**Background**

A maker of mid-size solar factory lines needs a laminator for 72-cell modules. Each stack of glass, EVA film, cells and backsheet must be freed of air, heated until the EVA melts, then pressed until it cures. Customers want a new batch laid up while one is laminated and the last one cools.

**Goals**

- Take three stacks at a time, each 1,956 × 992 mm, about 5 mm thick and 20 kg. Move up to 300 kg, carriers included.
- Make at least 10 modules an hour with the slowest recipe: 6 min of evacuation and 9 min of pressing.
- Reach 100 Pa within 2 min, then press evenly with at least 80 kPa.
- Hold 145 °C within ±2 °C over the modules; reach 160 °C.
- Hand over modules below 60 °C with the slowest recipe.
- Keep EVA residue off the next batch.
- Open at least 350 mm above the work surface, for wiping each shift.
- Reaching into the closing press must stop it. Loss of air or power must not drop anything on a person.

**Constraints**

- 60 machines a year; manufacturing cost up to €80,000, without the oil and pump stations.
- Floor space 13.5 × 3.8 m; dry mass up to 13.5 t.
- Work enters and leaves at 950 mm, the height of the factory's trolleys.
- Thermal oil from a separate station: up to 180 °C, 3 bar, 12 m³/h, EN 1092 DN40 PN16 flanges.
- Separate vacuum pump: 70 L/s, ISO-F 80 flange.
- Air: 0.6 to 0.8 MPa, G1/2.
- Electricity: 380 V, 50 Hz, three phases with neutral and earth, 16 A socket; wiring to EN 60204-1.
- Indoor factory air; EVA gives off acetic acid as it cures.

The designer's answer:

**Which way the modules lie**

Loading, pressing and cooling at once means three stations in line. Three modules end to end take 5.87 m a station, or 17.6 m in all, against 13.5 m allowed. Side by side across the flow they need 2.98 m of width. With 0.36 m of chamber margin and 1.04 m for the lift at the sides, that is 4.4 m, against 3.8 m. So each module lies across the flow and the three follow one another at 1,100 mm pitch, 3,192 mm in all. Two tables of 3,860 mm and a press of 4,360 mm make 12,080 mm.

**Pressing with the atmosphere**

The modules cover 5.82 m². A rigid platen at 80 kPa needs 466 kN, which is 25 air cylinders of 200 mm bore at 0.6 MPa. Instead, a 4 mm silicone diaphragm divides the chamber. Both sides are evacuated, then air enters above it and presses with about 100 kPa, following any unevenness in the stacks.

The chamber below the diaphragm holds about 0.50 m³ and the one above 0.12 m³. At 70 L/s, 620/70 × ln(1,013) gives 61 s to 100 Pa, before leaks and outgassing.

**A ribbed lid and a floor on beams**

During evacuation the air bears on lid and floor with 0.1 MPa. The lid is a 15 mm plate with ten ribs of 12 × 250 mm. The worst rib carries a 465 mm strip: 46.5 N/mm over 2,315 mm gives 31 kN·m, about 130 MPa and 1.6 mm of sag. A solid plate as stiff would be 111 mm thick and weigh 7.7 t, taking the machine to about 18 t. Ribs it is, in S355.

The 12 mm floor lies on eight I-beams, 200 mm high at 460 mm pitch. The same sum gives about 140 MPa and 2 mm.

At 100 Pa, carbon steel is tight enough. The cost aim rules out stainless steel for these large weldments; it is kept mainly for the vacuum pipes, bellows, slider beds and crossbars.

**A hot plate that can grow**

The plate is P355 steel, 3,700 × 2,200 × 60 mm. One serpentine of 16 mm bores would have to pass 12 m³/h at 16.6 m/s and lose some 7 MPa; the station gives 0.3 MPa. So 24 parallel bores at 150 mm pitch join two milled headers, and the oil runs at 0.7 m/s.

Pressing loads the plate with 3.7 × 2.2 m × 0.1 MPa = 814 kN. Sixteen cordierite pads pass this to the floor at 6.7 MPa on their chamfered faces. They stand 620 mm from the centreline, where their push nearly cancels the air under the floor: over the plate's width, 46 × 1,100²/2 − 50,900 × 620 leaves under 4 kN·m in the middle of a beam. The base carries weight, not pressing force.

At 180 °C each end of the plate moves 3.6 mm into a 10 mm gap. A pin fixes its middle and a second runs in a slot. The oil nozzles are welded to the plate and leave through bellows under the floor, so no oil joint that can be undone lies in the vacuum.

**Thin cloth through a seal**

One belt through all three stations would be simplest. Heating 60 kg of modules by 120 K in 6 min takes 17 kW, or 2.9 kW/m². At 0.2 W/(m·K), a 3 mm belt would cost 44 K, a 0.25 mm cloth under 4 K. The 12 mm seal cords also stand only 3 mm out of their grooves, so a 3 mm belt edge would use up all their squeeze.

The tables therefore have belts of their own, and two PTFE-glass cloths on a pair of chains circle the lower case, half a round each cycle. The rolls are 121 mm in diameter, so that one turn moves the cloth 381 mm, as far as 24 chain links. A 2,000 mm brush sweeps the returning cloth; its cradle rocks aside for the crossbars. A release sheet keeps EVA off the diaphragm.

Each belt has a 140 N·m gearmotor on a 140 mm roller, about 1.9 kN of pull. Sliding 300 kg and the 58 kg belt at an assumed friction of 0.4 takes 1.4 kN.

**Raising 2.4 t level, and keeping it up**

A hinged lid opens nothing along its hinge. This one rises 400 mm between two columns. Two cylinders of 200 mm bore give 37.7 kN at 0.6 MPa, against about 23.5 kN of lid. Air cylinders do not share a load evenly, so 12B chains tie both columns together, and four 50 mm rods guide the lid.

Check valves lock both ends of each cylinder. If air fails, springs push a 30 mm bolt of 42CrMo4 under each side of the raised lid. One bolt can hold it all at rest: 23.5 kN at the bracket's inner edge, 39 mm out, gives 350 MPa, and the steel, quenched and tempered, yields at 750 MPa. The jolt as the lid comes down the last 8 mm onto the bolts is still to be worked out.

**Keeping arms out**

Two light curtains close round the press, from 965 to 1,265 mm high. Safety edges run along both long sides, 25 mm from the lid. These, five stop buttons and the drive-door interlocks cut the motor contactors and two air dump valves in series.

**Sixty a year**

This volume pays for no casting patterns or press tools. Frames are sawn tube and laser-cut plate, welded and painted; doors and covers are 1.5 or 2 mm sheet, cut, bent and powder coated. Lid and case are welded, stress relieved and then milled on their seal faces, so those faces need stock. The plate is gun drilled, milled and ground. Shafts and rolls are turned. The pads are ground to one height as a set.

Cylinders, gearmotors, chains, bearings, valves, gauges, clamps, cloths, belts and all controls but the valve driver board are bought.

**Order of assembly**

1. Level the base and bolt on the lower case.
2. Set shields, pads and hot plate; fit bellows, oil pipes and vacuum lines.
3. Fit rolls, chains, brush, crossbars and cloths.
4. Bolt on the columns, lower in the lid, then add tie bar, carriages, rods and levelling chains.
5. Bolt on the tables, wire, cover and test.

**Check against the brief**

- Three stacks, 300 kg: met; at a friction of 0.4 the belts need 1.4 of their 1.9 kN and the cloths' chains 1.2 of 2.3 kN. The plate exceeds the batch by 254 mm each way along the flow and 122 mm each side.
- Output: met by calculation. 15 min plus about 1 min for venting, lid and transfer gives 11 modules an hour.
- 100 Pa in 2 min: to be tested; 61 s calculated.
- Pressure: met, about 100 kPa; how even it is at the edges of the modules is to be tested.
- 145 °C ±2 °C and 160 °C: to be tested. The oil cools by nearly 3 K across the plate while a batch heats, and the inlet lies off-centre on its header; how the 24 bores share the oil must first be calculated.
- Below 60 °C at hand-over: to be tested. In still air, without fans, an estimated 12 min bring them to about 50 °C. The estimate must be redone with belt and bed still warm from the last batch, and fans added if it passes 60 °C.
- Clean carriers: to be tested. No brush reaches the release sheet, which touches every batch; how often it needs wiping must be found too.
- Opening: met, 392 mm under the frame with the lid on its bolts, as long as vacuum above the diaphragm holds it up; the release sheet hangs some 20 mm lower. Over the safety edges only 272 mm remain for reaching in from the side; the buyer must be asked whether that is enough for wiping.
- Reaching in: missed at the ends. An arm over the curtain there meets no safety edge; only the 730 mm to the lid's release rod protects it. Before release, the curtains and their mirror posts must be made tall enough for those 730 mm and the lid's stopping time, and moved outward, clear of the cylinders that drive the lid's bolts. On the long sides, to be tested: the lid must stop within the 20 mm that a safety edge still gives once it has tripped.
- Loss of air or power: to be tested. In mid-stroke only the check valves hold the lid; raised, it also has the bolts. Should one valve stick open, the other cylinder gives 18.9 kN at 0.6 MPa against 23.5 kN, and the lid sinks. The design still lacks a second check valve in series at each cylinder's lower port; each of the pair must be tested to hold with the other stuck open.
- Floor space: met, 12.1 × 3.36 m, with the idlers run out.
- Mass: 12 t estimated, to be weighed.
- Work height: met, 950 mm.
- Services: met; the flanges and air port match, and the machine draws 9 A. Wiring to EN 60204-1: to be verified on the first machine.
- Cost: not costed. Carbon steel, stock sections and bought units serve it, but parts and labour have yet to be added up against the €80,000.

Acetic acid attacks the chamber's bare steel, and the pump draws the vapour under the hot plate, where no cloth reaches. That steel must be given an acid-proof coating good for 180 °C before the first machine is built; the milled and ground faces stay bare and must be wiped. The model does not yet have these changes: it still lacks the taller, moved curtains and mirror posts, the second check valves and the coating.

design.py (build123d, millimetres) builds the pieces and their assembly, and ends with product, the parts list, where each made piece names the folder of its shop programs. Part 1 of 8:

FILE: design.py
"""Inline solar module laminator: loading table (+x), oil-heated vacuum press, unloading table (-x)."""

import math
from contextlib import contextmanager

from build123d import *


X, Y, Z = Vector(1, 0, 0), Vector(0, 1, 0), Vector(0, 0, 1)
SIDES = (-1, 1)
CUT = Mode.SUBTRACT
WORK_Z = 950  # top of the belts and of the hot plate
SKIN = 1.5  # doors, panels and covers

# Fasteners by thread: clearance hole, pitch, and (across, high) of each kind of head
CLEAR = {3: 3.4, 4: 4.5, 5: 5.5, 6: 6.6, 8: 9, 10: 11, 12: 13.5, 16: 17.5}
PITCH = {4: 0.7, 5: 0.8, 6: 1, 8: 1.25, 12: 1.75, 16: 2, 24: 3, 30: 3.5}
HEX_HEAD = {10: (16, 6.4), 12: (18, 7.5), 16: (24, 10), 20: (30, 12.5)}
CAP_HEAD = {4: (7, 4), 5: (8.5, 5), 6: (10, 6), 8: (13, 8), 10: (16, 10), 12: (18, 12), 20: (30, 20)}
FLANGE_HEAD = {8: (13, 8.1, 18, 1.2)}  # DIN 6921: across, high, flange, rim
BUTTON_HEAD = {3: (5.7, 1.65, 2), 4: (7.6, 2.2, 2.5), 5: (9.5, 2.75, 3), 6: (10.5, 3.3, 4)}  # across, high, key
LOCK_NUT = (55, 31, 51.7, 44, 41.8)  # ISO 7040 M36: across and high of the hexagon; collar, crown, overall height
ACCESS = {5: 10, 8: 20, 10: 25, 12: 28, 16: 36}  # holes through which a socket reaches the far wall of a tube
HEX_KEY = {3: 2, 4: 3, 5: 4, 6: 5, 8: 6, 10: 8, 12: 10, 20: 17}
WIDE = {4: 5, 8: 11}  # clearance holes that take up the scatter of a welded frame
CUT_PLAY, BORED_PLAY = 0.6, 0.2  # on the diameter of what is welded into a laser-cut and into a bored hole

# ---- Table frames
PRESS_X = 2180  # where press and tables meet
TABLE_END = 6040
TABLE_Y = 1200
TABLE_LENGTH = TABLE_END - PRESS_X
TABLE_MID = (TABLE_END + PRESS_X) / 2
TUBE = 60
TUBE_WALL, LIGHT_WALL, TAPPED_WALL = 3, 2, 4  # a tapped wall is as thick as its screw
BAY = 1380
POST_X = (PRESS_X + TUBE / 2, *(2750 + k * BAY for k in range(3)))
POST_Y = TABLE_Y - TUBE / 2
INNER_Y = TABLE_Y - TUBE
RAIL_H = 150
RAIL_WALL = 4
RAIL_UNDER = WORK_Z - RAIL_H
RAIL_Z = WORK_Z - RAIL_H / 2
SILL_H, SILL_TOP = 50, 100
SILL_Z = SILL_TOP - SILL_H / 2
POST_FOOT_Z = 38
TABLE_FOOT_PLATE = (70, 70, 10)
CROSS_RAIL_Z = 630
END_OPENING = CROSS_RAIL_Z - TUBE / 2 - SILL_TOP
SIDE_OPENING = RAIL_UNDER - SILL_TOP
MULLION_W, MULLION_D = 40, 25
LINK_Y, LINK_Z = 900, 80  # bolts between table and press
BELT_W, BELT_T = 2160, 3
BED_L, BED_W, BED_T = 1795, 2270, 2
BED_EAR, BED_LIP, FINGER_GAP = 115, 12, 5
NIP_GUARD = (480, 100, 3)
BED_Z = WORK_Z - BELT_T - BED_T
BEARERS, BEARER_PITCH, BEARER_W = 7, 575, 40
SKID, SKID_L, SKID_X = (40, 30), 2320, 620  # two skids carry the return run of each belt
PARTITION_TOP, COWL_HOLE = 785, 166  # a sheet closes the drive bay of the unloading table, up to the returning belt

# ---- Doors and panels of the tables
DOOR_DEPTH, DOOR_LAP = 15, 8
DOOR_H = SIDE_OPENING + 2 * DOOR_LAP
DOOR_Z = SILL_TOP + SIDE_OPENING / 2
HINGE_GAP, MEETING_GAP = 20, 8  # from the middle of the post and of the mullion
DOOR_W = BAY / 2 - HINGE_GAP - MEETING_GAP
NARROW_DOOR_W = 495
LOCK_REACH = 63  # lock to the middle of its mullion
LOCK_INSET = LOCK_REACH - MEETING_GAP
STRIKE_X = PRESS_X + TUBE + MULLION_W / 2
NARROW_LOCK_INSET = STRIKE_X + LOCK_REACH - (POST_X[1] - HINGE_GAP - NARROW_DOOR_W)
LOCK_CUTOUT, LOCK_PIVOT = (24, 100), 35
LOCK_GRIP, CAM_T, CAM_SQUARE = DOOR_DEPTH + MULLION_D, 6, 8
INTERLOCK_Z, INTERLOCK_SCREWS = 700, 36
HINGE_SPAN, HINGE_OFF, HINGE_OUT, DOOR_SWING = 480, 8, 10, 150
PANEL_DEPTH, PANEL_SCREW_DEPTH, PANEL_SCREW_EDGE = 45, 33, 80  # inset pans stand DOOR_DEPTH proud
PANEL_PLAY = 2  # of an inset pan in its opening; the screws draw its flanges out to the posts
END_PANEL_W, REAR_PANEL_W = INNER_Y - TUBE / 2 - PANEL_PLAY, BAY - TUBE - PANEL_PLAY
COVER_L, COVER_H = 330, 130
WINDOW_L, WINDOW_H, WINDOW_CORNER, WINDOW_INSET = 280, 114, 10, 160  # behind the covers
COVER_SCREWS = (10, 312)  # from the rail's end

# ---- Rollers, bearings and conveyor drives
ROLLER_D, ROLLER_FACE = 140, 2180
ROLLER_INSET = {-1: 80, 1: 110}  # drive roller and idler, from the ends of the table
ROLLER_Z = WORK_Z - BELT_T - ROLLER_D / 2
ROLLER_SPAN = TABLE_LENGTH - sum(ROLLER_INSET.values())
BELT_MID = PRESS_X + ROLLER_INSET[-1] + ROLLER_SPAN / 2
ROLLER_WALL, DISC_T, DISC_SUNK, SHAFT_D = 5, 12, 8, 30
SEAT_WALL, CROWN, CROWN_L = 4, 0.5, 400  # wall left round a disc; taper at each end that tracks the belt
SHAFT_BODY, DISC_BORE, WHEEL_SEAT, JOURNAL_D = 60, 55, 40, SHAFT_D - 0.02  # the discs are welded where the shaft is thick
WELD_LAND, STEP_RADIUS, WHEEL_SEAT_END = 6, 2.5, 1124
CENTRE_HOLE = (8.5, 4, 9)  # DIN 332 A 4: mouth, pilot, depth
BEARING_SQUARE, BEARING_BOLTS, BEARING_FLANGE, BEARING_BOSS, BEARING_H = 108, 83, 13, 80, 40  # UCF206
COLLAR_SCREW_BACK = 4.5  # set screw of a bearing's inner ring
TABLE_BEARING_Y = INNER_Y + RAIL_WALL
TABLE_TAKE_UP = {-1: (2, 2), 1: (15, 45)}  # inward and outward: the drive roller is only set square, the idler tensions the belt to 1 N/mm
ROLL_TAKE_UP, SHAFT_SLOT = 30, 36
NUT_PLATE_T = 10
JACK_LUG, JACK_LUG_W, JACK_LUG_T, JACK_HEIGHT = 70, 40, 20, 22
ROLL_JACK, IDLER_JACK = 80, 110  # lengths of the jack screws
CHAIN_10B = (15.875, 10.16, 9.65, 14.7, 17)  # pitch, roller, inner width, plate height, width
CHAIN_12B = (19.05, 12.07, 11.7, 16.1, 20)
DRIVE_TEETH, ROLL_TEETH, LEVEL_TEETH = 19, 24, 17
HUB_D, HUB_BACK, SET_SCREW_BACK, KEY_BACK = 60, 25.5, 17, 10.5  # from the middle of the teeth
KEYS, KEY_SEAT = {SHAFT_D: (25, 8, 7), WHEEL_SEAT: (25, 12, 8)}, {SHAFT_D: 4, WHEEL_SEAT: 5}  # DIN 6885, by the shaft
TABLE_CHAIN_Y = 1116
DRIVE_SHAFT_KEYS = [TABLE_CHAIN_Y - KEY_BACK]
GEARBOX_WORM, GEARBOX_AXIS, GEARBOX_FOOT, GEARBOX_HOLES, GEARBOX_REACH = 63, 72, 12, (110, 118), 80  # worm gearbox size 63
MOTOR_PLATE_T, MOTOR_PLATE_W, MOTOR_PLATE_L, MOTOR_TAKE_UP = 10, 180, 190, 16
MOTOR_STEPS = tuple(MOTOR_TAKE_UP * k for k in range(-1, 3))  # rows of holes; with the foot's slots they change a table chain's span by 20
TABLE_CHAIN_SPAN = 46 * CHAIN_10B[0]
TABLE_MOTOR_Z = SILL_TOP + MOTOR_PLATE_T + GEARBOX_AXIS
TABLE_MOTOR_X = PRESS_X + ROLLER_INSET[-1] + math.sqrt(TABLE_CHAIN_SPAN**2 - (ROLLER_Z - TABLE_MOTOR_Z) ** 2)
MOTOR_PLATE_X = (POST_X[0] + POST_X[1]) / 2

# ---- Light curtains
ARM_W, ARM_H, ARM_TOP = 40, 30, 865
CURTAIN_Y, CURTAIN_W, CURTAIN_TOP, CURTAIN_SCREWS = 1500, 45, 1280, 24
CURTAIN_ARM_WALL = 4
FIELD_H, FIELD_Z = 300, 1115  # each field runs from one column round two mirror posts to the other
STICK_W, STICK_L, STICK_SCREWS, STICK_EAR, FIELD_SLIT = 30, 330, 346, 3, 10  # emitters and receivers, and their slits in the column covers
STICK_BRACKET_L, STICK_BRACKET_T, STICK_NECK = 390, 4, 22  # the brackets hold them in line with the mirrors; they swivel on their necks
STATION_Y, STATION_INSET, STATION_THREAD = 1420, 450, 16  # stop stations on the arms, and from the end of the unloading table
ARM_L = CURTAIN_Y + 25 - TABLE_Y
EYE_INSET, EYE_SCREW, EYE_SPIGOT = 220, 18, 3
EYES = {1: {-1: "E1"}, -1: {1: "E2", -1: "E3"}}  # by table and end: those at the press time each module in and out
EYE_LENS, EYE_BEAM = 3, 3  # the beam runs this high above the belt, where a module's edge breaks it

# ---- Press base
BASE_Y = 1270
BASE_IN = BASE_Y - TUBE
BASE_MID = BASE_Y - TUBE / 2
BASE_UNDER = 55
BOTTOM_RAIL_H, CASE_RAIL_H, LEG_W = 100, 120, 120
BASE_WALL, HEAVY_WALL = 4, 8
BOTTOM_RAIL_TOP = BASE_UNDER + BOTTOM_RAIL_H
BOTTOM_RAIL_Z = BASE_UNDER + BOTTOM_RAIL_H / 2
FRAME_X = PRESS_X - TUBE
CORNER_X = PRESS_X - TUBE / 2
CORNER_Z = (WORK_Z - BASE_WALL + BASE_UNDER) / 2
LEG_X = (240, 925, 1610)
PRESS_FOOT_X = (340, LEG_X[1])
PRESS_FOOT_PLATE = (60, 60, 15)
BEARING_PLATE_W, BEARING_PLATE_T, BEARING_PLATE_TOP = 160, 12, 950
STAY = 40
GUARD_TOP, GUARD_GAP = 1030, 6  # the panels' ears end this far from the lid
GUARD_EAR = (2170, 1100)  # far corner of the ear over the sprockets
SAFETY_EDGE, EDGE_CLIP = (25, 40, 2.5), (8, 22, 5)  # width, height, wall: it trips in 8 and gives 20 more; web, reach and depth of its clip
EDGE_Y, EDGE_SOCKET, EDGE_WAY_Z = 1185, (320, 1228), 900  # 25 from the lid; an arm that reaches over a light curtain is pressed onto it
PORT_PLATE_X, PORT_PLATE_TOP, PANEL_SEAM, SERVICE_SCREW_X = 680, 620, 2, 720  # the pipes pass plates that stay when the rear panels come off
SIDE_PANEL_X, SIDE_PANEL_UNDER = (300, FRAME_X), 50
SIDE_PANEL_MID = sum(SIDE_PANEL_X) / 2
SIDE_PANEL_SCREWS = FRAME_X - BEARING_PLATE_W - STAY / 2 - SIDE_PANEL_MID
STAY_X = tuple(SIDE_PANEL_MID + s * SIDE_PANEL_SCREWS for s in SIDES)
STAY_TOP, STAY_SCREW_Z = 1000, 980

# ---- Lower case and hot plate
CASE_L, CASE_W, RIM_W = 3820, 2320, 50
PLATE_L, PLATE_W, PLATE_T = 3700, 2200, 60
PLATE_UNDER = WORK_Z - PLATE_T
FLOOR_TOP, FLOOR_T = 860, 12
FLOOR_UNDER = FLOOR_TOP - FLOOR_T
BEAM_W, BEAM_H, BEAM_WEB, BEAM_FLANGE, BEAM_L, BEAM_BOLT = 100, 200, 6, 8, 2530, 30
BEAM_X = tuple(460 * (k - 3.5) for k in range(8))
BOLTED_BEAM_X = tuple(s * x for s in SIDES for x in BEAM_X[5::2])
CASE_RAIL_TOP = FLOOR_UNDER - BEAM_H
CASE_RAIL_UNDER = CASE_RAIL_TOP - CASE_RAIL_H
CASE_RAIL_Z = CASE_RAIL_TOP - CASE_RAIL_H / 2
SIDE_PANEL_SCREW_Z = (BOTTOM_RAIL_Z, CASE_RAIL_Z, STAY_SCREW_Z)
PAD_D, PAD_SEAT, SEAT_PLAY = 100, 3, 0.4
PADS = [(x, y) for x in BEAM_X for y in (-620, 620)]
SHIELD_L, SHIELD_W, SHIELD_H, SHIELD_T, SHIELD_PLAY = 3690, 730, 16, 2, 10  # bright trays midway between plate and floor; their holes leave room to grow
SHIELD_FEET, SHIELD_FOOT_W, SHIELD_NOTCH = 8, 15, 7
SHIELDS = {f"{name} heat shield": k * (SHIELD_W + 2) for k, name in enumerate(("Front", "Middle", "Rear"), -1)}
PIN_D, PIN_SLOT, PIN_DEPTH, PIN_FOOT, PIN_X = 30, 42, 15, (80, 8), (0, 1350)  # the second pin runs in a slot as the plate grows
OIL_BORE, OIL_HEADER_Y, NOZZLE_SEAT = 16, 1040, 8  # narrow bores on wide headers share the oil evenly
OIL_BORE_X = tuple(150 * (k - 11.5) for k in range(24))
HEADER, HEADER_BAR, HEADER_BAR_PLAY = (3500, 32, 85), (3504, 36, 20), 1  # length, height, depth from the plate's edge
OIL_INLET = 38
PROBE_HOLE, PROBE_SHOE, PROBE_THREAD = 22, (13, 6), 16  # the hole's flat floor slides 2.6 over the copper shoe of an outer thermocouple as the plate grows
PLATE_EYES, EYE_DEPTH = (3640, 1600), 35  # M20 for eye bolts
PROBES = [(x, -400) for x in (-1350, 0, 1350)]

# ---- Oil, vacuum and air lines
PIPE_Z, PORT_Y, PORT_HOLE, AIR_HOLE = 430, 1330, 160, 40
OIL_PIPE, OIL_WALL, OIL_BEND = 48.3, 3.2, 100
NOZZLE_D, NOZZLE_BORE, NOZZLE_UNDER, NOZZLE_THREAD = 55, 40, 674, (52, 2, 20)  # it lifts out through the floor with the plate; thread, pitch, length
OIL_BAR = 3  # pressure of the thermal oil
OIL_PORTS = ((-570, -OIL_HEADER_Y), (-400, OIL_HEADER_Y))  # inlet and outlet
OIL_FLANGE = (150, 18, 110, 18)  # EN 1092 DN40 PN16: outside, thickness, bolt circle, holes
RAISED_FACE = (88, 3)  # EN 1092 form B
BELLOWS = (86, 66, 100)  # outside, inside, length
BELLOWS_TRAVEL = 7  # each way: what the plate's growth and the floor's bow under vacuum ask of the folds
BELLOWS_LIP, FEED_HOLE, FEED_PAD_T = (0.6, 4), 78, 18  # wall and length of the lips that it is welded to on the bench; hole and pad of the floor
BELLOWS_RING = (130, 12, 110, 70, 4.5)  # ISO-F 63: outside, thickness, bolt circle, recess and its depth
COLLAR_D, COLLAR_T, COLLAR_LAND, COLLAR_BOLTS = 98, 38, 21, 76  # the collar screws onto the nozzle, and is the oil pipe's mating flange
COLLAR_CORD, COLLAR_GROOVE = 3, (59.6, 4, 4)  # O-ring on the nozzle, squeezed 23%; diameter, width and depth below the top of its groove
PIPE_FLANGE_T, PIPE_SOCKET, GASKET_T, GASKET_SEAT = 14, 6, 1.5, 1
PIPE_FLANGE_TOP = NOZZLE_UNDER - GASKET_T + GASKET_SEAT
PIPE_TOP = PIPE_FLANGE_TOP - PIPE_FLANGE_T + PIPE_SOCKET
HANGER_T, HANGER_LAND = 8, 18
HOT_PIPE_PLAY = 4  # in its hanger: at 180 C an oil pipe stands 1.1 to the side and 0.9 lower
LINE_HANGER_Y, LINE_HANGER_T, LINE_HANGER_BOLTS, LINE_HANGER_SLIDE = 1200, 5, 60, 12  # the vacuum lines slide back on their hangers to free a valve
LAGGING_D, LAGGING_Y, ELBOW_LAGGING = 108, (-858, 1150), 180  # the last: each leg of a lagged elbow
ISO_OUTSIDE, ISO_T, ISO_BORE, ISO_CIRCLE, ISO_SOCKET = 145, 12, 83, 125, 5  # ISO-F 80
RING_GAP, KF_RECESS = 3.9, 2.5
KF = {16: (30, 17.2, 20, 16), 25: (40, 26.2, 28, 24), 50: (75, 52.2, 55, 50)}  # outside, recess, neck, bore
KF_LENGTH = {16: 50, 25: 50, 50: 20}
VALVE = {25: (24, 48, 50, 115), 50: (50, 80, 70, 170), 80: (83, 120, 98, 270)}  # bore, body, axis to face, actuator
VENT_SIZE, VENT_FILTER = 25, (36, 55)  # the two venting valves; diameter and length of their filters
MAIN_PIPE, MAIN_WALL = 88.9, 3
CASE_PORT = (460, 500)
STUB_Z, STUB_ROOT = 700, 38  # side stubs of the case port
BRANCH_Y, BRANCH_ROOT = 850, 30
RISER_BEND, RISER_TOP, RISER_STUB_Y, RISER_STUB_ROOT = 110, 700, 1050, 20
HOSE_D, HOSE_X, HOSE_COLUMN_Y, HOSE_LID_Y, HOSE_TOP = 76, 90, 1318, 540, 2820
CONDUIT_D, CONDUIT_X, CONDUIT_COLUMN_Y, CONDUIT_LID_Y = 42, 162, 1305, 490
CUFF_D, CUFF_FOOT, HOSE_CLIP_Z = HOSE_D + 4, 30, (66, 86)
HOSE_TAIL_L, GLAND_HOLE, CABLE_WAY = 120, 40.5, 30
AIR_PANEL_X, AIR_PANEL_Z, AIR_PANEL_H, AIR_PANEL_DEPTH, AIR_PANEL_T = (LEG_X[1] + LEG_X[2]) / 2, 415, 200, 50, 5
AIR_PANEL_BRIM = 50
AIR_UNITS = {"Filter regulator": (190, 30, 100), "Lift valve": (40, 0, 90), "Pilot valve block": (-140, 0, 150)}  # across, up, screw span
AIR_BODY = {"Filter regulator": 70, "Lift valve": 60, "Pilot valve block": 124}  # widths

# ---- Sheet transport
ROLL_D, ROLL_BORE, ROLL_FACE = 121, 110, 2210  # one turn moves the cloth as far as the chains, 381
ROLL_X = 259 * CHAIN_10B[0] / 2
ROLL_DROP = 39 * CHAIN_10B[0]
INDEX = 2 * ROLL_X + ROLL_DROP + ROLL_TEETH / 2 * CHAIN_10B[0]  # half the chain, 310 links: the sheets' travel in one cycle
ROLL_Z = WORK_Z - ROLL_D / 2
LOW_ROLL_Z = ROLL_Z - ROLL_DROP
ROLL_BEARING_Y = BASE_IN + BEARING_PLATE_T
ROLL_CHAIN_Y, ROLL_DRIVE_Y = 1178, 1134
ROLL_SHAFT_KEYS = [KEY_BACK - ROLL_CHAIN_Y, ROLL_DRIVE_Y - KEY_BACK, ROLL_CHAIN_Y - KEY_BACK]
CLOTH_W, RELEASE_W, CLOTH_T = 2200, 2100, 0.25  # the seal meets the edges of the two cloths one at a time
STRETCH_BAND = (180, 0.5)  # fitted 20 over its free length: the way between two crossbars runs from 1 shorter to 16 longer
BAR_W, BAR_T, BAR_WALL, BAR_OUT, BAR_L = 40, 30, 3, 74, 2382  # BAR_OUT from the roll's axis
BAR_GAP, BAR_END_SCREWS, ATTACHMENT = 8 * CHAIN_10B[0], CHAIN_10B[0], (7, 28, 20)  # each attachment is one outer link with two holes
STRIP_W, STRIP_T = 25, 5
STRIP_SCREWS = tuple(520 * k for k in range(-2, 3))
TRACK_W, TRACK_T = 30, 15
RETURN_L, RETURN_W, RETURN_T = 3600, 60, 6  # the ledges that carry the returning crossbars
RETURN_LEAD, RETURN_ANGLE, RETURN_BEND = 70, 15, 30  # their ends dip below the lowest setting of the rolls
WEAR_L, WEAR_W, WEAR_T, WEAR_LIP, WEAR_RAMP, WEAR_SEAT = RETURN_L - 20, 20, 8, 2, 80, 4
RETURN_TOP = LOW_ROLL_Z - BAR_OUT - BAR_T - WEAR_T
BAR_SWITCH_Z = ROLL_Z - (ROLL_DROP - BAR_GAP) / 2
SHEET_CHAIN_SPAN = 40 * CHAIN_10B[0]
SHEET_CHAIN_LEAN = math.radians(2 * 360 / DRIVE_TEETH)
SHEET_MOTOR_X = -ROLL_X + SHEET_CHAIN_SPAN * math.sin(SHEET_CHAIN_LEAN)
SHEET_MOTOR_Z = ROLL_Z - SHEET_CHAIN_SPAN * math.cos(SHEET_CHAIN_LEAN)
MID_TIE_TOP = SHEET_MOTOR_Z - GEARBOX_AXIS - MOTOR_PLATE_T
BRUSH_D, BRUSH_L, BRUSH_X, BRUSH_JOURNAL, BRUSH_BITE = 140, 2000, -1440, 20, 0.1  # the returning sheet would sag 30 here, and lies on the brush with 20 N
BRUSH_DRIVE_END, BRUSH_KEY_SEAT = 14, 3  # bore of a size 30 worm gearbox; DIN 6885
BRUSH_Z = LOW_ROLL_Z - ROLL_D / 2 - CLOTH_T + BRUSH_BITE - BRUSH_D / 2
BRUSH_BEARING_H, BRUSH_BEARING_BOLTS, BRUSH_MOTOR_BOLTS, BRUSH_KEY, BRUSH_KEY_Y = 34, 90, 64, (32, 5, 5), 1055
CRADLE_Y, CRADLE_T, CRADLE_REACH, CRADLE_SWING, BRUSH_WEAR = 1120, 10, 260, 11, 8  # the brush rocks aside for the crossbars; it is raised in slots as it wears
BRUSH_MOTOR_DIP = 4  # degrees: the motor stays under the crossbars when the worn brush is raised
CRADLE_X = BRUSH_X + CRADLE_REACH
CRADLE_RAMP = [(-90, 54), (-225, 102), (-290, 111), (-470, 52)]  # from the pivot; the crossbars ride over it
CRADLE_PIN, CRADLE_JOURNAL, CRADLE_EYE, CRADLE_PLAY, CRADLE_WAY = 25, 16, 20, 0.5, (60, 15)
WEIGHT, WEIGHT_AT = 50, (160, -20)  # the counterweight leaves the brush 60 N of lift

# ---- Lid
FRAME_UNDER = WORK_Z + 2 * CLOTH_T
FRAME_H, DIAPHRAGM_T = 30, 4
LID_RIM_Z = FRAME_UNDER + FRAME_H + DIAPHRAGM_T
LID_RIM_W, LID_RIM_T, LID_PLATE_T = 100, 15, 15
LEDGE_Z = LID_RIM_Z + LID_RIM_T + LID_PLATE_T
CORD, CORD_CORNER, SEAL_INSET = 12, 36, 28
GROOVE_MOUTH, GROOVE_FLOOR, GROOVE_BEND_W, GROOVE_LEAD = 10.5, 20, 15, 14  # the bends have plain walls and run this far into the dovetails
FRAME_GROOVE = LID_GROOVE = 9  # cords of 40 Shore A, squeezed 25% at most, push back with 3.3 N/mm: 2.9 kN on a clamp
STOP_LAND = 5  # round the diaphragm: the lid bears on the frame, steel on steel
DIAPHRAGM_EDGE = 8  # radius of the edges that the diaphragm is drawn over
DOWEL_D, DOWEL_PRESS, DOWEL_L, DOWEL_SEAT, DOWEL_X, DOWEL_INSET = 10, 0.02, 40, 22, 1400, 11
DOWEL_NOSE, DOWEL_MOUTH = (3, 9), 15  # tip and length of the nose, and the countersink: they catch a frame that lies 6 aside
LID_X, LID_Y, RIB_H = 1830, 1080, 250
LID_TOP = LEDGE_Z + RIB_H
RIB_T, HOOD_GAP = 12, 5
SHACKLE_HOLE, SHACKLE_Y, SHACKLE_Z = 50, 800, 180
SPINE_Y = LID_Y - HOOD_GAP - RIB_T / 2
BRACKET_X, BRACKET_Y, BRACKET_T = 280, 1241, 20
SHIM_T = 4  # chosen from 1 to 8 on assembly, so that the carriages run free
CARRIAGE_Y = BRACKET_Y + SHIM_T
RIB_X = (BRACKET_X - BRACKET_T / 2, 660, 1050, 1440, LID_X - HOOD_GAP - RIB_T / 2)
HOOD_X, SKIRT_H = (BRACKET_X + 2, LID_X), RIB_H
HOOD_SCREW_X, CENTRE_SCREW_Y = (340, 1760), 950
CLAMP_X, CLAMP_Y = (420, 1060, 1700), (-800, 0, 800)
CLAMP_SCREWS, CLAMP_INSET, CLAMP_BASE, HOOK_DROP = 44, 35, 50, 40
HOOK_W, HOOK_REACH, HOOK_H, HOOK_LIP = 15, 18, 10, 1.5
RELEASE_X, RELEASE_Z, RELEASE_D, RELEASE_L = 2000, 990, 40, 2240
RELEASE_ARM_T, RELEASE_HEEL = 10, 170
HEM_D, HEM_SLOT = 6, (3.5, 9, 8)  # corded hem of the release sheet; mouth, floor and depth of its dovetail
LID_PORT_TOP = 1285  # the hose's clamp and clip lie above the cover
GAUGE_PIPE, GAUGE_PIPE_Z, GAUGE_PIPE_END, GAUGE_BEND = (225, 640), 1350, 1060, 40
GAUGE_SLOT, GAUGE_WAY, SPINE_WAY_Z = (160, 24), (225, 1190), 180

# ---- Columns and lift
COLUMN_X, COLUMN_Y, COLUMN_UNDER, COLUMN_TOP = 295, 1680, 40, 2340
COLUMN_SKIN, COLUMN_PLATE_T = 2, 20
UPRIGHT, CORNER_POST = 100, 50
UPRIGHT_X = COLUMN_X - COLUMN_SKIN - UPRIGHT / 2
UPRIGHT_Y = BASE_Y + UPRIGHT / 2
CORNER_POST_X = COLUMN_X - COLUMN_SKIN - CORNER_POST / 2
CORNER_POST_Y = COLUMN_Y - COLUMN_SKIN - CORNER_POST / 2
UPRIGHT_Z = (COLUMN_UNDER + COLUMN_PLATE_T, COLUMN_TOP - COLUMN_PLATE_T)
UPRIGHT_MID = sum(UPRIGHT_Z) / 2
COLUMN_SCREW_Z = (80, 2260)
LIFT, LIFT_Y = 400, 1480
SHELF_TOP, SHELF_T = 390, 25
CYLINDER_SQUARE, CYLINDER_BOLTS, CYLINDER_L, CYLINDER_NOSE, CYLINDER_THREAD = 220, 175, 590, 95, 72  # ISO 15552, bore 200
ROD_D, ROD_X, ROD_STUD = 50, 160, 62
ROD_FOOT_THREAD, ROD_THREAD, ROD_PITCH, ROD_RELIEF = 20, 36, 2, (4, 1.5)  # both threads are fine; width and depth of their reliefs
ROD_L, ROD_FLATS = COLUMN_TOP - 2 - SHELF_TOP, (27, 14)  # between the shoulders; spanner flats
ROD_GROUND = ROD_D - 0.12  # before the chrome
ROD_NUT_H, ROD_WASHER_T = 18, 5
SLEEVE_D, SLEEVE_BORE, SLEEVE_L, BUSH_D, BUSH_L, WIPER_H, NIPPLE_Z = 75, 55, 250, 60, 60, 7, 150
HEAD_T, HEAD_WEB_H, HEAD_X, HEAD_Y = 20, 130, 215, (-90, 52)  # cross head, y from the cylinder's axis
HEAD_UNDER = LID_TOP - 2 * HEAD_T - HEAD_WEB_H
HEAD_Z = LID_TOP - HEAD_T - HEAD_WEB_H / 2
HEAD_WEB_Y, CARRIAGE_T, CARRIAGE_FLANGE_W, HEAD_WEB_W = 1400, 20, 340, 400
CARRIAGE_ARM, ARM_WALL = (80, 100), 8
STRIKER_W, STRIKER_T, STRIKER_X = 40, 4, 140
STOP_TUBE, STOP_TUBE_WALL = 76.1, 5
CARRIAGE_BOLTS = (280, 180)
LEVEL_Y, LEVEL_Z, LEVEL_SPAN = 84 * CHAIN_12B[0], 300, 100 * CHAIN_12B[0]
CROSS_CHAIN_X, AXLE_SHOULDER, AXLE_X, BOX_SIDE_T = 125, 105, 185, 15
IDLER_BUSH_D, IDLER_COLLAR, IDLER_PLAY = 36, (48, 4), 0.5
GUIDE_PRESS, IDLER_PRESS = 0.09, 0.06  # interference of the bushes; their bores are turned as much over, and close when pressed
IDLER_L = AXLE_X - AXLE_SHOULDER - 2 * IDLER_PLAY
AXLE_BODY, GREASE_WAY, GREASE_GROOVE = 40, 5, (4, 0.8)
ANCHOR_SCREWS, ANCHOR_W, ANCHOR_H, ANCHOR_BACK, ANCHOR_TEETH, EAR = 40, 35, 90, 30, 5, (50, 74)
KEEPER_W, KEEPER_PLAY = 12, 1  # behind each anchored strand
AXLE_END, AXLE_JACK_X, AXLE_JACK_REACH = 206, AXLE_X + BOX_SIDE_T / 2, 30  # a jack screw through each end of an axle takes up 15
FORK_W, FORK_FLOOR, FORK_NOTCH, BOX_SIDE_NOSE = 30.2, 24, 13, 50
HANGER_BACK, HANGER_LIP, HANGER_UNDER = 75, (45, 20), 75  # from the upper axle
CHAIN_TRAY_T, CHAIN_TRAY_H, CHAIN_TRAY_GAP = 3, 50, 2
PROP_D, PROP_PLAY, PROP_L, PROP_STROKE, PROP_GAP = 30, 0.2, 114, 50, 8  # the raised lid clears the props by PROP_GAP
PROP_Y, PROP_SLEEVE_D, PROP_SLEEVE_L, PROP_WAY_Z, PROP_HOSE_Z = 1260, 45, 140, 1340, (662, 1280)
PROP_CYLINDER, PROP_NOSE, PROP_ROD = (44, 40, 165), (32, 2, 16), (14, 1.5, 24)  # outside, bore, length; thread, pitch and length of its nose and rod
PROP_PISTON, PROP_FITTING, PROP_SOCKET = (70, 90), (21, 36, 12), (0, 30, 75)
PROP_Z = LEDGE_Z + LIFT - PROP_GAP - PROP_D / 2
TIE, TIE_Z = 80, 2240
TIE_PLATE, TIE_PLATE_T, TIE_PLATE_BOLT_Z = (540, 230), 12, (2140, 2220, 2300)
TIE_FLANGE, TIE_FLANGE_BOLTS = (180, 150), (136, 106)
SWITCH_X, SWITCH_Z, SWITCH_SCREWS = 220, (1470, 2000), 36
SWITCH, SWITCH_SEAT = (36, 52, 16), 12  # its screws are sunk
HOSE_CLAMP_Z, HOSE_CLAMP_DEPTH, HOSE_CLAMP_SCREWS = 2325, 90, (30, 134.5)
HOSE_GAP, HOSE_GAP_X = (177, 220), 104.5
BEACON_SCREWS, BEACON_BASE_H, LAMP_FOOT_T = 116, 62, 4
TOWER_SCREWS, TOWER_POLE_H, TIER_H, BUZZER_H = 44, 160, 90, 42

# ---- Console and control cabinet
CONSOLE_X, CONSOLE_W = 2985, 400
CONSOLE_BACK, CONSOLE_TOP, CONSOLE_CREST, CONSOLE_FRONT, CONSOLE_NOSE, CONSOLE_UNDER = 1165, 1120, 1190, 1355, 890, 835
CONSOLE_SEAM, CONSOLE_SCREWS, CONSOLE_SCREW_Y, CONSOLE_SCREW_Z, CONSOLE_WAY_Y = 1105, 340, 1153, 821, 1179
SCREEN_X, SCREEN_CUTOUT = -45, (258, 198)
CONSOLE_BUTTONS = {"Stop button": (145, 70), "Start button": (145, -10), "Reset button": (145, -70)}
PILOT_HOLE = 22.5
LAMPS = [(-250 + 90 * k, 240) for k in range(5)]
SELECTOR, CONTROLLER, ISOLATOR = (250, 240), (-115, 95), (150, 95)
CONTROLLER_CUTOUT = 92
CABINET_X = POST_X[1] + BAY / 2
CABINET_W, CABINET_H, CABINET_DEPTH, CABINET_BACK = BAY - TUBE, 660, 320, 845
CABINET_Z = SILL_TOP + CABINET_H / 2
GEAR_PLATE, GEAR_PLATE_T, GEAR_PLATE_X, GEAR_PLATE_SCREWS, STANDOFF = 580, 4, 340, 550, 16
DIN_RAIL_L, DIN_RAIL_Y, DUCT_Y, RAIL_SCREWS = 520, (135, -120), (255, 15, -255), 490
DUCT_W, DUCT_H, DUCT_LEAD, DUCT_PITCH, DUCT_SLOTS = 36, 60, 32, 25, 20  # DUCT_LEAD: the bundle's height in it
BOARD, BOARD_HOLES, BOARD_AT, BOARD_STANDOFF = (130, 90), (120, 80), (190, -120), 12
BOARD_T, BOARD_CORNER = 2, 2
BOARD_TERMINALS = {"J1": (-40, 38), "J2": (20, 38), "J3": (-8, -38)}
BOARD_RETURNS = ("box 2", "beacon", "tower")  # the 0 V terminals ahead of the outputs
BOARD_CHANNELS = {"RAISE": 5, "LOWER": 5, "PROPS": 2.5, "PUMP_CASE": 2.5, "PUMP_LID": 2.5, "PRESS": 2.5, "VENT": 2.5, "BEACON": 10, "GREEN": 2, "RED": 2, "BUZZER": 1}  # watts
SHORT_RAIL_L, SHORT_RAIL_X = 370, -75
UNIT_GAPS = (5, 28)  # between the units on an upper and on a lower rail
POWER_ROW = "BU BV BW PE1, PE2 PE3 PE4 PE5, L1 L2 L3 N PE"  # commas part the groups of a row; the PE terminals are bridged
SIGNAL_ROW = ("FEED M0 P5 M5 P6 M6 P7 M7, P1 M1 D1 D2 D3 D4 Z1 Z2 Z3 Z4 E1, P2 M2 D5 D6 D7 D8 Z5 Z6 Z7 Z8 E2 E3, P3 M3 UP DOWN G1 G2 HEAT PUMP FLOW B2, "
              "P8 M8 C1 C2 C3 C4, F1 F2 F3 F4, F5 F6 F7 F8, V1 V2 M9 V3 V4, P4 M4 BAR B1, T1 T2, T3 T4, T5 T6")  # each P is fused from FEED, the M terminals are bridged
RAIL_UNITS = {  # width, height, depth, upper terminals, lower terminals
    "Main breaker": (54, 85, 70, "1 3 5", "2 4 6"),
    "Control breaker": (36, 85, 70, "1 3", "2 4"),
    "Motor breaker": (45, 89, 78, "1 3 5", "2 4 6"),
    "Contactor": (45, 80, 88, "1 3 5 21 A1", "2 4 6 22 A2"),
    "Inverter": (72, 128, 130, "L1 L2 L3 PE RUN COM RA RC", "U V W E"),
    "Power terminals": (120, 52, 48, POWER_ROW, POWER_ROW),
    "Power supply": (63, 125, 118, "P M", "L N PE"),
    "PLC": (150, 90, 80, "P M, A B, START AUTO SAFE UP, DOWN BAR E1 E2 FLOW, E3 B1 B2 READY", "RUN1 RUN2 RUN3 BRUSH, PUMP HEAT H2 H3 H4 H5, " + " ".join(reversed(BOARD_CHANNELS))),
    "Analogue module": (45, 90, 80, "P M", "G1 G2 TP TM"),
    "Safety relay": (168, 100, 115, "A1 A2 S11 S12 S21 S22, RESET EDM OUT1 OUT2 AUX", "D1 D2 D3 D4 D5 D6 D7 D8, C1 C2 C3 C4, F1 F2 F3 F4 F5 F6 F7 F8, V1 V2 V3 V4, 23 24 33 34"),
    "Temperature limiter": (36, 90, 64, "A1 A2", "11 14 TP TM"),
    "Signal terminals": (364, 50, 46, SIGNAL_ROW, SIGNAL_ROW),
}
UNIT_SHOULDER, TERMINAL_TOP = 0.7, 45  # share of a unit's depth; the highest wire entry above the plate
SWITCHGEAR = {  # the units on each plate's upper and lower rail, from left to right
    "Power plate": ({"Q1": "Main breaker", "Q2": "Control breaker", "K1": "Contactor", "K2": "Contactor", **{f"Q{k}": "Motor breaker" for k in range(3, 7)}, "K3": "Contactor"},
                    {"U1": "Inverter", "U2": "Inverter", "U3": "Inverter", "X1": "Power terminals"}),
    "Logic plate": ({"G1": "Power supply", "A3": "Safety relay", "A4": "Temperature limiter", "A1": "PLC", "A2": "Analogue module"}, {"X2": "Signal terminals"}),
}
PILOT_DEPTH, CONTROLLER_DEPTH, SCREEN_DEPTH, ISOLATOR_BLOCK = 42, 70, 34, (50, 62, 52)  # behind their panels

# ---- Ways of cables and hoses
GLANDS = {"Mains gland": (20.5, 10.6), "Power gland": (GLAND_HOLE, 21), "Signal gland": (50.5, 29)}  # hole, bundle
RAIL_GLAND = (20, 1.5, 7)  # thread, pitch, cable
MAINS_GLAND = Vector(3290, -955, SILL_TOP)
PLUG_D, PLUG_L, PLUG_SHROUD, PLUG_PINS = 66, 145, (56, 48, 37), (5, 26.5)  # IEC 60309, 16 A: outside, bore and depth of the shroud; pins and their circle
MAINS_PLUG = Vector(MAINS_GLAND.X, TABLE_Y + 150, PLUG_D / 2)  # on the floor behind the loading table
POWER_GLAND = Vector(CABINET_X - CABINET_W / 2, -CABINET_BACK - STANDOFF - GEAR_PLATE_T - DUCT_LEAD, CABINET_Z + DUCT_Y[2])
SIGNAL_GLAND = Vector(POWER_GLAND.X, -1060, 135)
CABLE_BAR, BRIDGE_L, BRIDGE_H, BRIDGE_T, BRIDGE_FOOT = (25, 4), 500, 10, 1.5, 20  # flat bars and bridges for cable ties
DOOR_BRIDGE, WALL_BRIDGE_Y, CONSOLE_MOUNT, TIE_MOUNT_L = (10, 175), -1120, (3060, 975), 20
TABLE_BAR_Y, PROBE_BAR_Y, AIR_BAR_Y, REAR_BAR_Y = 780, -440, 960, 1120
PROBE_BAR_X, REAR_BAR_X, CROSS_BAR_X, CROSS_BAR_L = (-1300, 1660), (-280, 1660), (-100, 800), 2280
RAIL_SLOT, RAIL_WAY_Z, RAIL_ENTRY_X = (120, 36), 125, 2030  # the bottom rails are ducts, the front one for signals, the rear one for power
SIGNAL_EXIT_X, MOTOR_EXIT_X, BRUSH_EXIT_X = 1780, -1460, CRADLE_X + CRADLE_WAY[0]
WAY_HOLE, LEAD_HOLE, GROMMET_LIP = 20, 12, 2
COLUMN_WAY, COLUMN_WAY_Z = 16, (136, 720, 2180)  # into an upright from the rail, and out of its side
RISING_Y = UPRIGHT_Y + 10  # where the cables rise in the uprights
SENSOR_EXIT_X, SENSOR_BOX_Y, PRESS_BOX_Y = 2640, -900, 950
SENSOR_BOX, SENSOR_BOX_SCREWS, SOCKET_TOP, HOME_RUN = (54, 190, 22), ((0, -35), (0, 88)), 30, (0, -110, 20)
BOX_SOCKETS = [(x, 28 * k - 16) for k in range(4) for x in (-14, 14)]
STUD_COLLAR, PROBE_TAIL, INTERLOCK_SOCKET = 5, 50, (MULLION_W / 2 + 34, 0, -10)
DUCT_Z, CABLE_SWEEP = [CABINET_Z + y for y in DUCT_Y], 70
TRAY_T, TRAY_FLOOR = 2, 22
CHANNEL_L, CHANNEL_W, CHANNEL_H, RAIL_CHANNEL_Y, TIE_CHANNEL_Y = 1320, 40, 30, 250, 100
POST_BRIDGE, SILL_MOUNT_X, TIE_MOUNT_Y, LEG_MOUNT_Z = (1158, 400), 2450, -1000, 320
TIES = {  # where the looms are tied, measured along their bar or bridge
    "cabinet wall": (610, 520),
    "cabinet floor": (3320, 3140, 2960),
    "door": (2885, 3075, 3280),
    "power trunk": (2510, 2340),
    "table motor": (2360, 2560),
    "box post": (330, 480),
    "probes": (1500, 950, 460, -900),
    "press devices": (1500, 1320, 950, 560, 330, 130, -40),
    "air trunk": (1290, 1060, 900, 560, 330, 100),
    "lift hoses": (700, 250, -200, -650, -1100),
    "pilot hoses": (820, 500, 220),
}
CONDUIT_BORE, CONDUIT_FOOT = 32, 960
EARTH_STUDS = {
    "cabinet": Vector(POWER_GLAND.X + SKIN, -980, 540),
    "door": Vector(2900, SKIN - TABLE_Y - DOOR_DEPTH, 540),
    "press": Vector(CORNER_X, 820, BASE_UNDER + TUBE),
    "unloading table": Vector(-POST_X[0], -800, SILL_TOP),
}
TERMINAL_BOX_Z, TERMINAL_BOX_X, MOTOR_GLAND_L = 155, (130, 220), 18
BRUSH_GLAND = (200, -30, 130)
AIR_LINE_Z, AIR_LINE_OUT, FITTING_L = 15, 16, 14  # the supply line on the air panel
LIFT_PORTS, PILOT_PORTS, PORT_REACH = (26, 44), [(28 * k - 42, 0) for k in range(4)], 20  # through the air panel
LIFT_SOCKET, DUMP_SOCKET, PILOT_SOCKET, GAUGE_L = (0, 113, 22), (-40, 75, 61), (0, 43, 13), 92
CYLINDER_PORT, BANJO_MAIN, BANJO_PILOT, BANJO_TAP = 25, (40, 0, 30), (28, 0, 54), (28, 0, 72)
REDUCER_H = 40  # the rod ends are reduced to 0.25 MPa behind their check valves, so both pilots get the whole supply

# ---- The work: three 72-cell modules
MODULE, MODULE_PITCH = (992, 1956, 5), 1100


# ======== Features that the pieces share; each works on the open BuildPart ========
def corners(across, along):
    return [(i * across / 2, j * along / 2) for i in SIDES for j in SIDES]


def pair(span, x=0, y=0):
    return [(x + s * span / 2, y) for s in SIDES]


def mirrored(half):
    return [*half, *((-x, y) for x, y in reversed(half))]


def both_ends(half):
    return [*half, *((r, -z) for r, z in reversed(half))]


def centre_hole(end, way=1):
    """Turned points from the axis to the mouth of a centre hole; way is the sign of z toward which the end looks."""
    mouth, pilot, depth = CENTRE_HOLE
    cone = (mouth - pilot) / 2 / math.tan(math.radians(30))
    return [(0, end - way * depth), (pilot / 2, end - way * (depth - 1)), (pilot / 2, end - way * cone), (mouth / 2, end)]


def bolt_circle(d, count):
    return [(d / 2 * math.cos(a), d / 2 * math.sin(a)) for a in (math.tau * (k + 0.5) / count for k in range(count))]


def block(x, y, z, mode=Mode.ADD):
    """A box between pairs of coordinates; a single number is a width about zero."""
    spans = [sorted(v) if isinstance(v, tuple) else (-v / 2, v / 2) for v in (x, y, z)]
    with Locations(tuple(low for low, _ in spans)):
        Box(*(high - low for low, high in spans), align=Align.MIN, mode=mode)


def boss(d, length, places=((0, 0, 0),), along=Z, mode=Mode.ADD):
    with Locations(*(Plane(origin=Vector(p), z_dir=along) for p in places)):
        Cylinder(d / 2, length, align=(Align.CENTER, Align.CENTER, Align.MIN), mode=mode)


def drill(d, depth, places=((0, 0, 0),), along=Z):
    boss(d, depth, places, along, CUT)


def round_socket(thread, places=((0, 0, 0),), along=Z):
    """The groove round the insert of an M8 or M12 connector, IEC 61076-2."""
    drill(thread, thread / 2 + 3, places, along)
    boss(0.7 * thread, thread / 2 + 3, places, along)


def wall_bolt_holes(thread, across, places, along):
    """Clearance holes in one wall of a tube, and holes for the tool in the other."""
    drill(CLEAR[thread], across / 2, places, along)
    drill(ACCESS[thread], across / 2, [Vector(p) + across / 2 * along for p in places], along)


def slot(length, width, depth, places=((0, 0),), plane=Plane.XY, angle=0, mode=CUT):
    with BuildSketch(plane) as outline:
        with Locations(*places):
            SlotOverall(length, width, rotation=angle)
    extrude(outline.sketch, depth, mode=mode)


def plate(w, h, t, radius=3, centre=(0, 0), plane=Plane.XY, mode=Mode.ADD):
    with BuildSketch(plane) as outline:
        with Locations(centre):
            RectangleRounded(w, h, radius)
    extrude(outline.sketch, t, mode=mode)


def profile(points, t, plane=Plane.XY, radius=0, mode=Mode.ADD):
    with BuildSketch(plane) as outline:
        Polygon(*points, align=None)
        if radius:
            fillet(outline.vertices(), radius)
    extrude(outline.sketch, t, dir=plane.z_dir, mode=mode)


def hexagon(flats, z0, z1, mode=Mode.ADD):
    with BuildSketch(Plane.XY.offset(z0)) as outline:
        RegularPolygon(flats / 2, 6, major_radius=False)
    extrude(outline.sketch, z1 - z0, mode=mode)


def turned(points, plane=Plane.XZ, mode=Mode.ADD):
    """Revolves (radius, height) points about the plane's upright axis."""
    with BuildSketch(plane) as section:
        Polygon(*points, align=None)
    revolve(section.sketch, Axis(plane.origin, plane.y_dir), mode=mode)


def sleeve(outside, bore, z0, z1, mode=Mode.ADD):
    turned([(bore / 2, z0), (outside / 2, z0), (outside / 2, z1), (bore / 2, z1)], mode=mode)


def tube_corner(wall):
    """Outside radius: the heavy tubes are hot finished (EN 10210), the others cold formed (EN 10219)."""
    return (1.5 if wall >= HEAVY_WALL else 2) * wall


def box_tube(w, h, wall, length, plane=Plane.XY):
    """Hollow section, centred on the plane and square to it."""
    with BuildSketch(plane.offset(-length / 2)) as section:
        RectangleRounded(w, h, tube_corner(wall))
        RectangleRounded(w - 2 * wall, h - 2 * wall, tube_corner(wall) - wall, mode=CUT)
    extrude(section.sketch, length)


def folded(points, t, length, plane=Plane.XZ, radius=None):
    """Sheet along a middle line, centred on the plane; the inside radius is one thickness unless given."""
    with BuildSketch(plane.offset(-length / 2)) as section:
        with BuildLine():
            FilletPolyline(*points, radius=radius or 1.5 * t)
        trace(line_width=t)
    extrude(section.sketch, length, dir=plane.z_dir)


def pan(w, h, depth, t=SKIN):
    """A sheet with its face on z = 0 and four flanges folded back, relieved at the corners."""
    for span, length, plane in ((w, h, Plane.XZ), (h, w, Plane.YZ)):
        half = (span - t) / 2
        folded([(-half, -depth), (-half, -t / 2), (half, -t / 2), (half, -depth)], t, length - 4 * t, plane)


def bent_pipe(d, wall, points, radius):
    with BuildLine() as path:
        FilletPolyline(*points, radius=radius)
    with BuildSketch(Plane(origin=points[0], z_dir=Vector(points[1]) - Vector(points[0]))) as section:
        Circle(d / 2)
        Circle(d / 2 - wall, mode=CUT)
    sweep(section.sketch, path.wire())

def seal_groove(depth):
    """The dovetail that keeps the cord, as (y, z)."""
    return [(y - SEAL_INSET, z) for y, z in mirrored([(GROOVE_MOUTH / 2, -1), (GROOVE_MOUTH / 2, 0.5), (GROOVE_FLOOR / 2, depth)])]


def groove_bend(length, way):
    """Outline of the groove's bend at one end of a bar, as (x, y, radius)."""
    half, reach, tip = GROOVE_BEND_W / 2, CORD_CORNER + GROOVE_LEAD, 6
    band = [(-reach, half, tip), (half, half, CORD_CORNER + half), (half, -reach, tip), (-half, -reach, tip), (-half, -half, CORD_CORNER - half), (-reach, -half, tip)]
    return [(way * (length / 2 - SEAL_INSET + x), y - SEAL_INSET, r) for x, y, r in band]


def dovetail_length(length):
    return length - 2 * (SEAL_INSET + CORD_CORNER)


def seal_bar(length, width, high, groove, diaphragm):
    """A mitred bar along x with its outer edge on y = 0 and the seal groove in its underside; diaphragm: the way toward it."""
    profile(mirrored([(length / 2, 0), (length / 2 - width, -width)]), high)
    fillet(edges().filter_by(Axis.X).group_by(Axis.Y)[0].sort_by(Axis((0, 0, 0), diaphragm))[-1], DIAPHRAGM_EDGE)
    profile(seal_groove(groove), dovetail_length(length), Plane.YZ.offset(-dovetail_length(length) / 2), mode=CUT)
    for way in SIDES:
        with BuildSketch() as bend:
            Polygon(*((x, y) for x, y, _ in groove_bend(length, way)), align=None)
            for x, y, r in groove_bend(length, way):
                fillet(bend.vertices().sort_by_distance((x, y))[0], r)
        extrude(bend.sketch, groove, dir=Z, mode=CUT)


def frame_bar(length):
    seal_bar(length, RIM_W, FRAME_H, FRAME_GROOVE, Z)
    profile(mirrored([(length / 2, 0), (length / 2 - STOP_LAND, -STOP_LAND)]), DIAPHRAGM_T, Plane.XY.offset(FRAME_H))


def roller_shaft(face, *steps):
    """The roller's discs butt on its body. steps: (diameter, where it ends) from there outward; each starts with a radius."""
    shoulder = face / 2 - DISC_SUNK - DISC_T
    steps = [(DISC_BORE, shoulder + DISC_T + WELD_LAND), *steps]
    starts = [(d / 2, z) for (d, _), z in zip(steps, (shoulder, *(z for _, z in steps)))]
    outline = [point for (r, start), (_, end) in zip(starts, steps) for point in ((r, start), (r, end - 1), (r - 1, end))]
    turned(both_ends([*centre_hole(steps[-1][1]), *outline[::-1], (SHAFT_BODY / 2, shoulder)]))
    fillet([edge for edge in edges().filter_by(GeomType.CIRCLE) if any(math.dist(root, (edge.radius, abs(edge.arc_center.Z))) < 0.01 for root in starts[1:])], STEP_RADIUS)


def roller_shell(d, bore, face, crown=0):
    """A tube with a seat for a disc in each end."""
    r, end, floor = d / 2, face / 2, face / 2 - DISC_SUNK - DISC_T
    seat = [(bore / 2, floor), (r - SEAT_WALL, floor), (r - SEAT_WALL, end - 0.5), (r - SEAT_WALL + 0.5, end)]
    turned(both_ends([*seat, (r - crown - 1, end), (r - crown, end - 1), *([(r, end - CROWN_L)] if crown else [])]))


def bush_bore(bore, length):
    """Turned points of a chamfered bore, from z = length down to 0."""
    return [(bore / 2 + 0.5, length), (bore / 2, length - 0.5), (bore / 2, 0.5), (bore / 2 + 0.5, 0)]


def key_seats(heights, d=SHAFT_D):
    """Keyways on the +x side of a shaft that runs along z."""
    slot(*KEYS[d], [(0, z) for z in heights], Plane.YZ.offset(d / 2 - KEY_SEAT[d]), 90)


def pitch_radius(chain, teeth):
    return chain[0] / 2 / math.sin(math.pi / teeth)


def tooth_ring(chain, teeth, z=0):
    """A sprocket's toothed disc, with a gap on +x."""
    radius, seat, width = pitch_radius(chain, teeth), chain[1] / 2 + 0.1, chain[2] - 0.6
    with BuildSketch(Plane.XY.offset(z - width / 2)) as disc:
        Circle(radius + 0.7 * seat)
        with PolarLocations(radius, teeth):
            Circle(seat, mode=CUT)
            Polygon((-0.4 * seat, -0.9 * seat), (seat, -1.55 * seat), (seat, 1.55 * seat), (-0.4 * seat, 0.9 * seat), align=None, mode=CUT)
    extrude(disc.sketch, width)


def roller_chain(chain, teeth, w, h):
    """An endless chain round equal wheels at the corners of a w x h rectangle; its link plates are two bands"""
    pitch, roller, inner, height, width = chain
    radius = pitch_radius(chain, teeth)
    with BuildSketch(Plane.XY.offset(inner / 2), Plane.XY.offset(-width / 2)) as bands:
        for r, mode in ((radius + height / 2, Mode.ADD), (radius - height / 2, CUT)):
            if w and h:
                RectangleRounded(w + 2 * r, h + 2 * r, r, mode=mode)
            else:
                SlotCenterToCenter(w + h, 2 * r, rotation=90 if h else 0, mode=mode)
    extrude(bands.sketch, (width - inner) / 2, dir=Z)
    wheels = [Vector(i * w / 2, j * h / 2, -inner / 2) for i, j in ((1, 1), (-1, 1), (-1, -1), (1, -1))]
    rollers = []
    for quarter, wheel in enumerate(wheels):
        start, end = quarter * teeth / 4, (quarter + 1) * teeth / 4
        rollers += [wheel + (radius * X).rotate(Axis.Z, 360 * k / teeth) for k in range(math.ceil(start), math.ceil(end))]
        out, run = X.rotate(Axis.Z, 90 * quarter + 90), wheels[(quarter + 1) % 4] - wheel
        rollers += [wheel + radius * out + Z.cross(out) * pitch * (k + math.ceil(end) - end) for k in range(round(run.length / pitch))]
    boss(roller, inner, rollers)


def kf_flange(size, length, plane=Plane.XZ):
    """ISO-KF flange with its face on the plane's origin and its neck along the upright axis."""
    outside, recess, neck, bore = (d / 2 for d in KF[size])
    back = 3 + (outside - neck) * math.tan(math.radians(15))
    turned([(recess, 0), (outside, 0), (outside, 3), (neck, back), (neck, length), (bore, length), (bore, KF_RECESS), (recess, KF_RECESS)], plane)


# ======== Standard parts ========
def make_hex_bolt(d, length):
    with BuildPart() as p:
        hexagon(HEX_HEAD[d][0], 0, HEX_HEAD[d][1])
        boss(d, length, along=-Z)
    return p.part


def make_flange_bolt(d, length):
    across, high, flange, rim = FLANGE_HEAD[d]
    with BuildPart() as p:
        turned([(0, -length), (d / 2, -length), (d / 2, 0), (flange / 2, 0), (flange / 2, rim), (d / 2, 2.5 * rim), (0, 2.5 * rim)])
        hexagon(across, 0, high)
    return p.part


def make_cap_screw(d, length):
    across, high = CAP_HEAD[d]
    with BuildPart() as p:
        boss(across, high)
        boss(d, length, along=-Z)
        hexagon(HEX_KEY[d], 0.45 * high, high, CUT)
    return p.part


def make_button_screw(d, length):
    across, high, key = BUTTON_HEAD[d]
    with BuildPart() as p:
        turned([(0, -length), (d / 2, -length), (d / 2, 0), (across / 2, 0), (across / 2, 0.25 * high), (0.24 * across, high), (0, high)])
        hexagon(key, 0.35 * high, high, CUT)
    return p.part


def make_set_screw(d, length):
    with BuildPart() as p:
        boss(d, length, along=-Z)
        hexagon(d / 2, -d / 2, 0, CUT)
    return p.part


def make_nut(d, flats, high):
    with BuildPart() as p:
        hexagon(flats, 0, high)
        drill(d, high)
    return p.part


def make_lock_nut():
    flats, high, collar, crown, top = LOCK_NUT
    with BuildPart() as p:
        add(make_nut(ROD_THREAD, flats, high))
        turned([(ROD_THREAD / 2, high), (collar / 2, high), (collar / 2, top - (collar - crown) / 2), (crown / 2, top), (ROD_THREAD / 2, top)])
    return p.part


def make_ring(outside, bore, high):
    with BuildPart() as p:
        sleeve(outside, bore, 0, high)
    return p.part


def make_dowel():
    r, (tip, nose) = (DOWEL_D + DOWEL_PRESS) / 2, DOWEL_NOSE
    with BuildPart() as p:
        turned([(0, 0), (r - 1, 0), (r, 1), (r, DOWEL_L - nose), (tip / 2, DOWEL_L), (0, DOWEL_L)])
    return p.part


def make_key(length, width, high):
    with BuildPart() as p:
        slot(length, width, high, mode=Mode.ADD)
    return p.part


def make_levelling_foot(d, pad, under):
    with BuildPart() as p:
        turned([(0, 0), (pad / 2, 0), (pad / 2, d / 3), (d, 0.6 * d), (0, 0.6 * d)])
        hexagon(1.25 * d, 0.6 * d, d + 2)
        hexagon(1.5 * d, under - d / 2, under)
        boss(d, 85)
    return p.part


def make_bearing_housing():
    with BuildPart() as p:
        plate(BEARING_SQUARE, BEARING_SQUARE, BEARING_FLANGE, 12)
        boss(BEARING_BOSS, 31)
        drill(45, 31)
        drill(53, 14, [(0, 0, 11)])
        drill(12, BEARING_FLANGE, corners(BEARING_BOLTS, BEARING_BOLTS))
    return p.part


def make_bearing_insert():
    with BuildPart() as p:
        sleeve(44.9, SHAFT_D, 2, BEARING_H)
        sleeve(52.9, SHAFT_D, 11.05, 24.95)
        drill(6, SHAFT_D, [(0, 0, BEARING_H - COLLAR_SCREW_BACK)], -X)
    return p.part
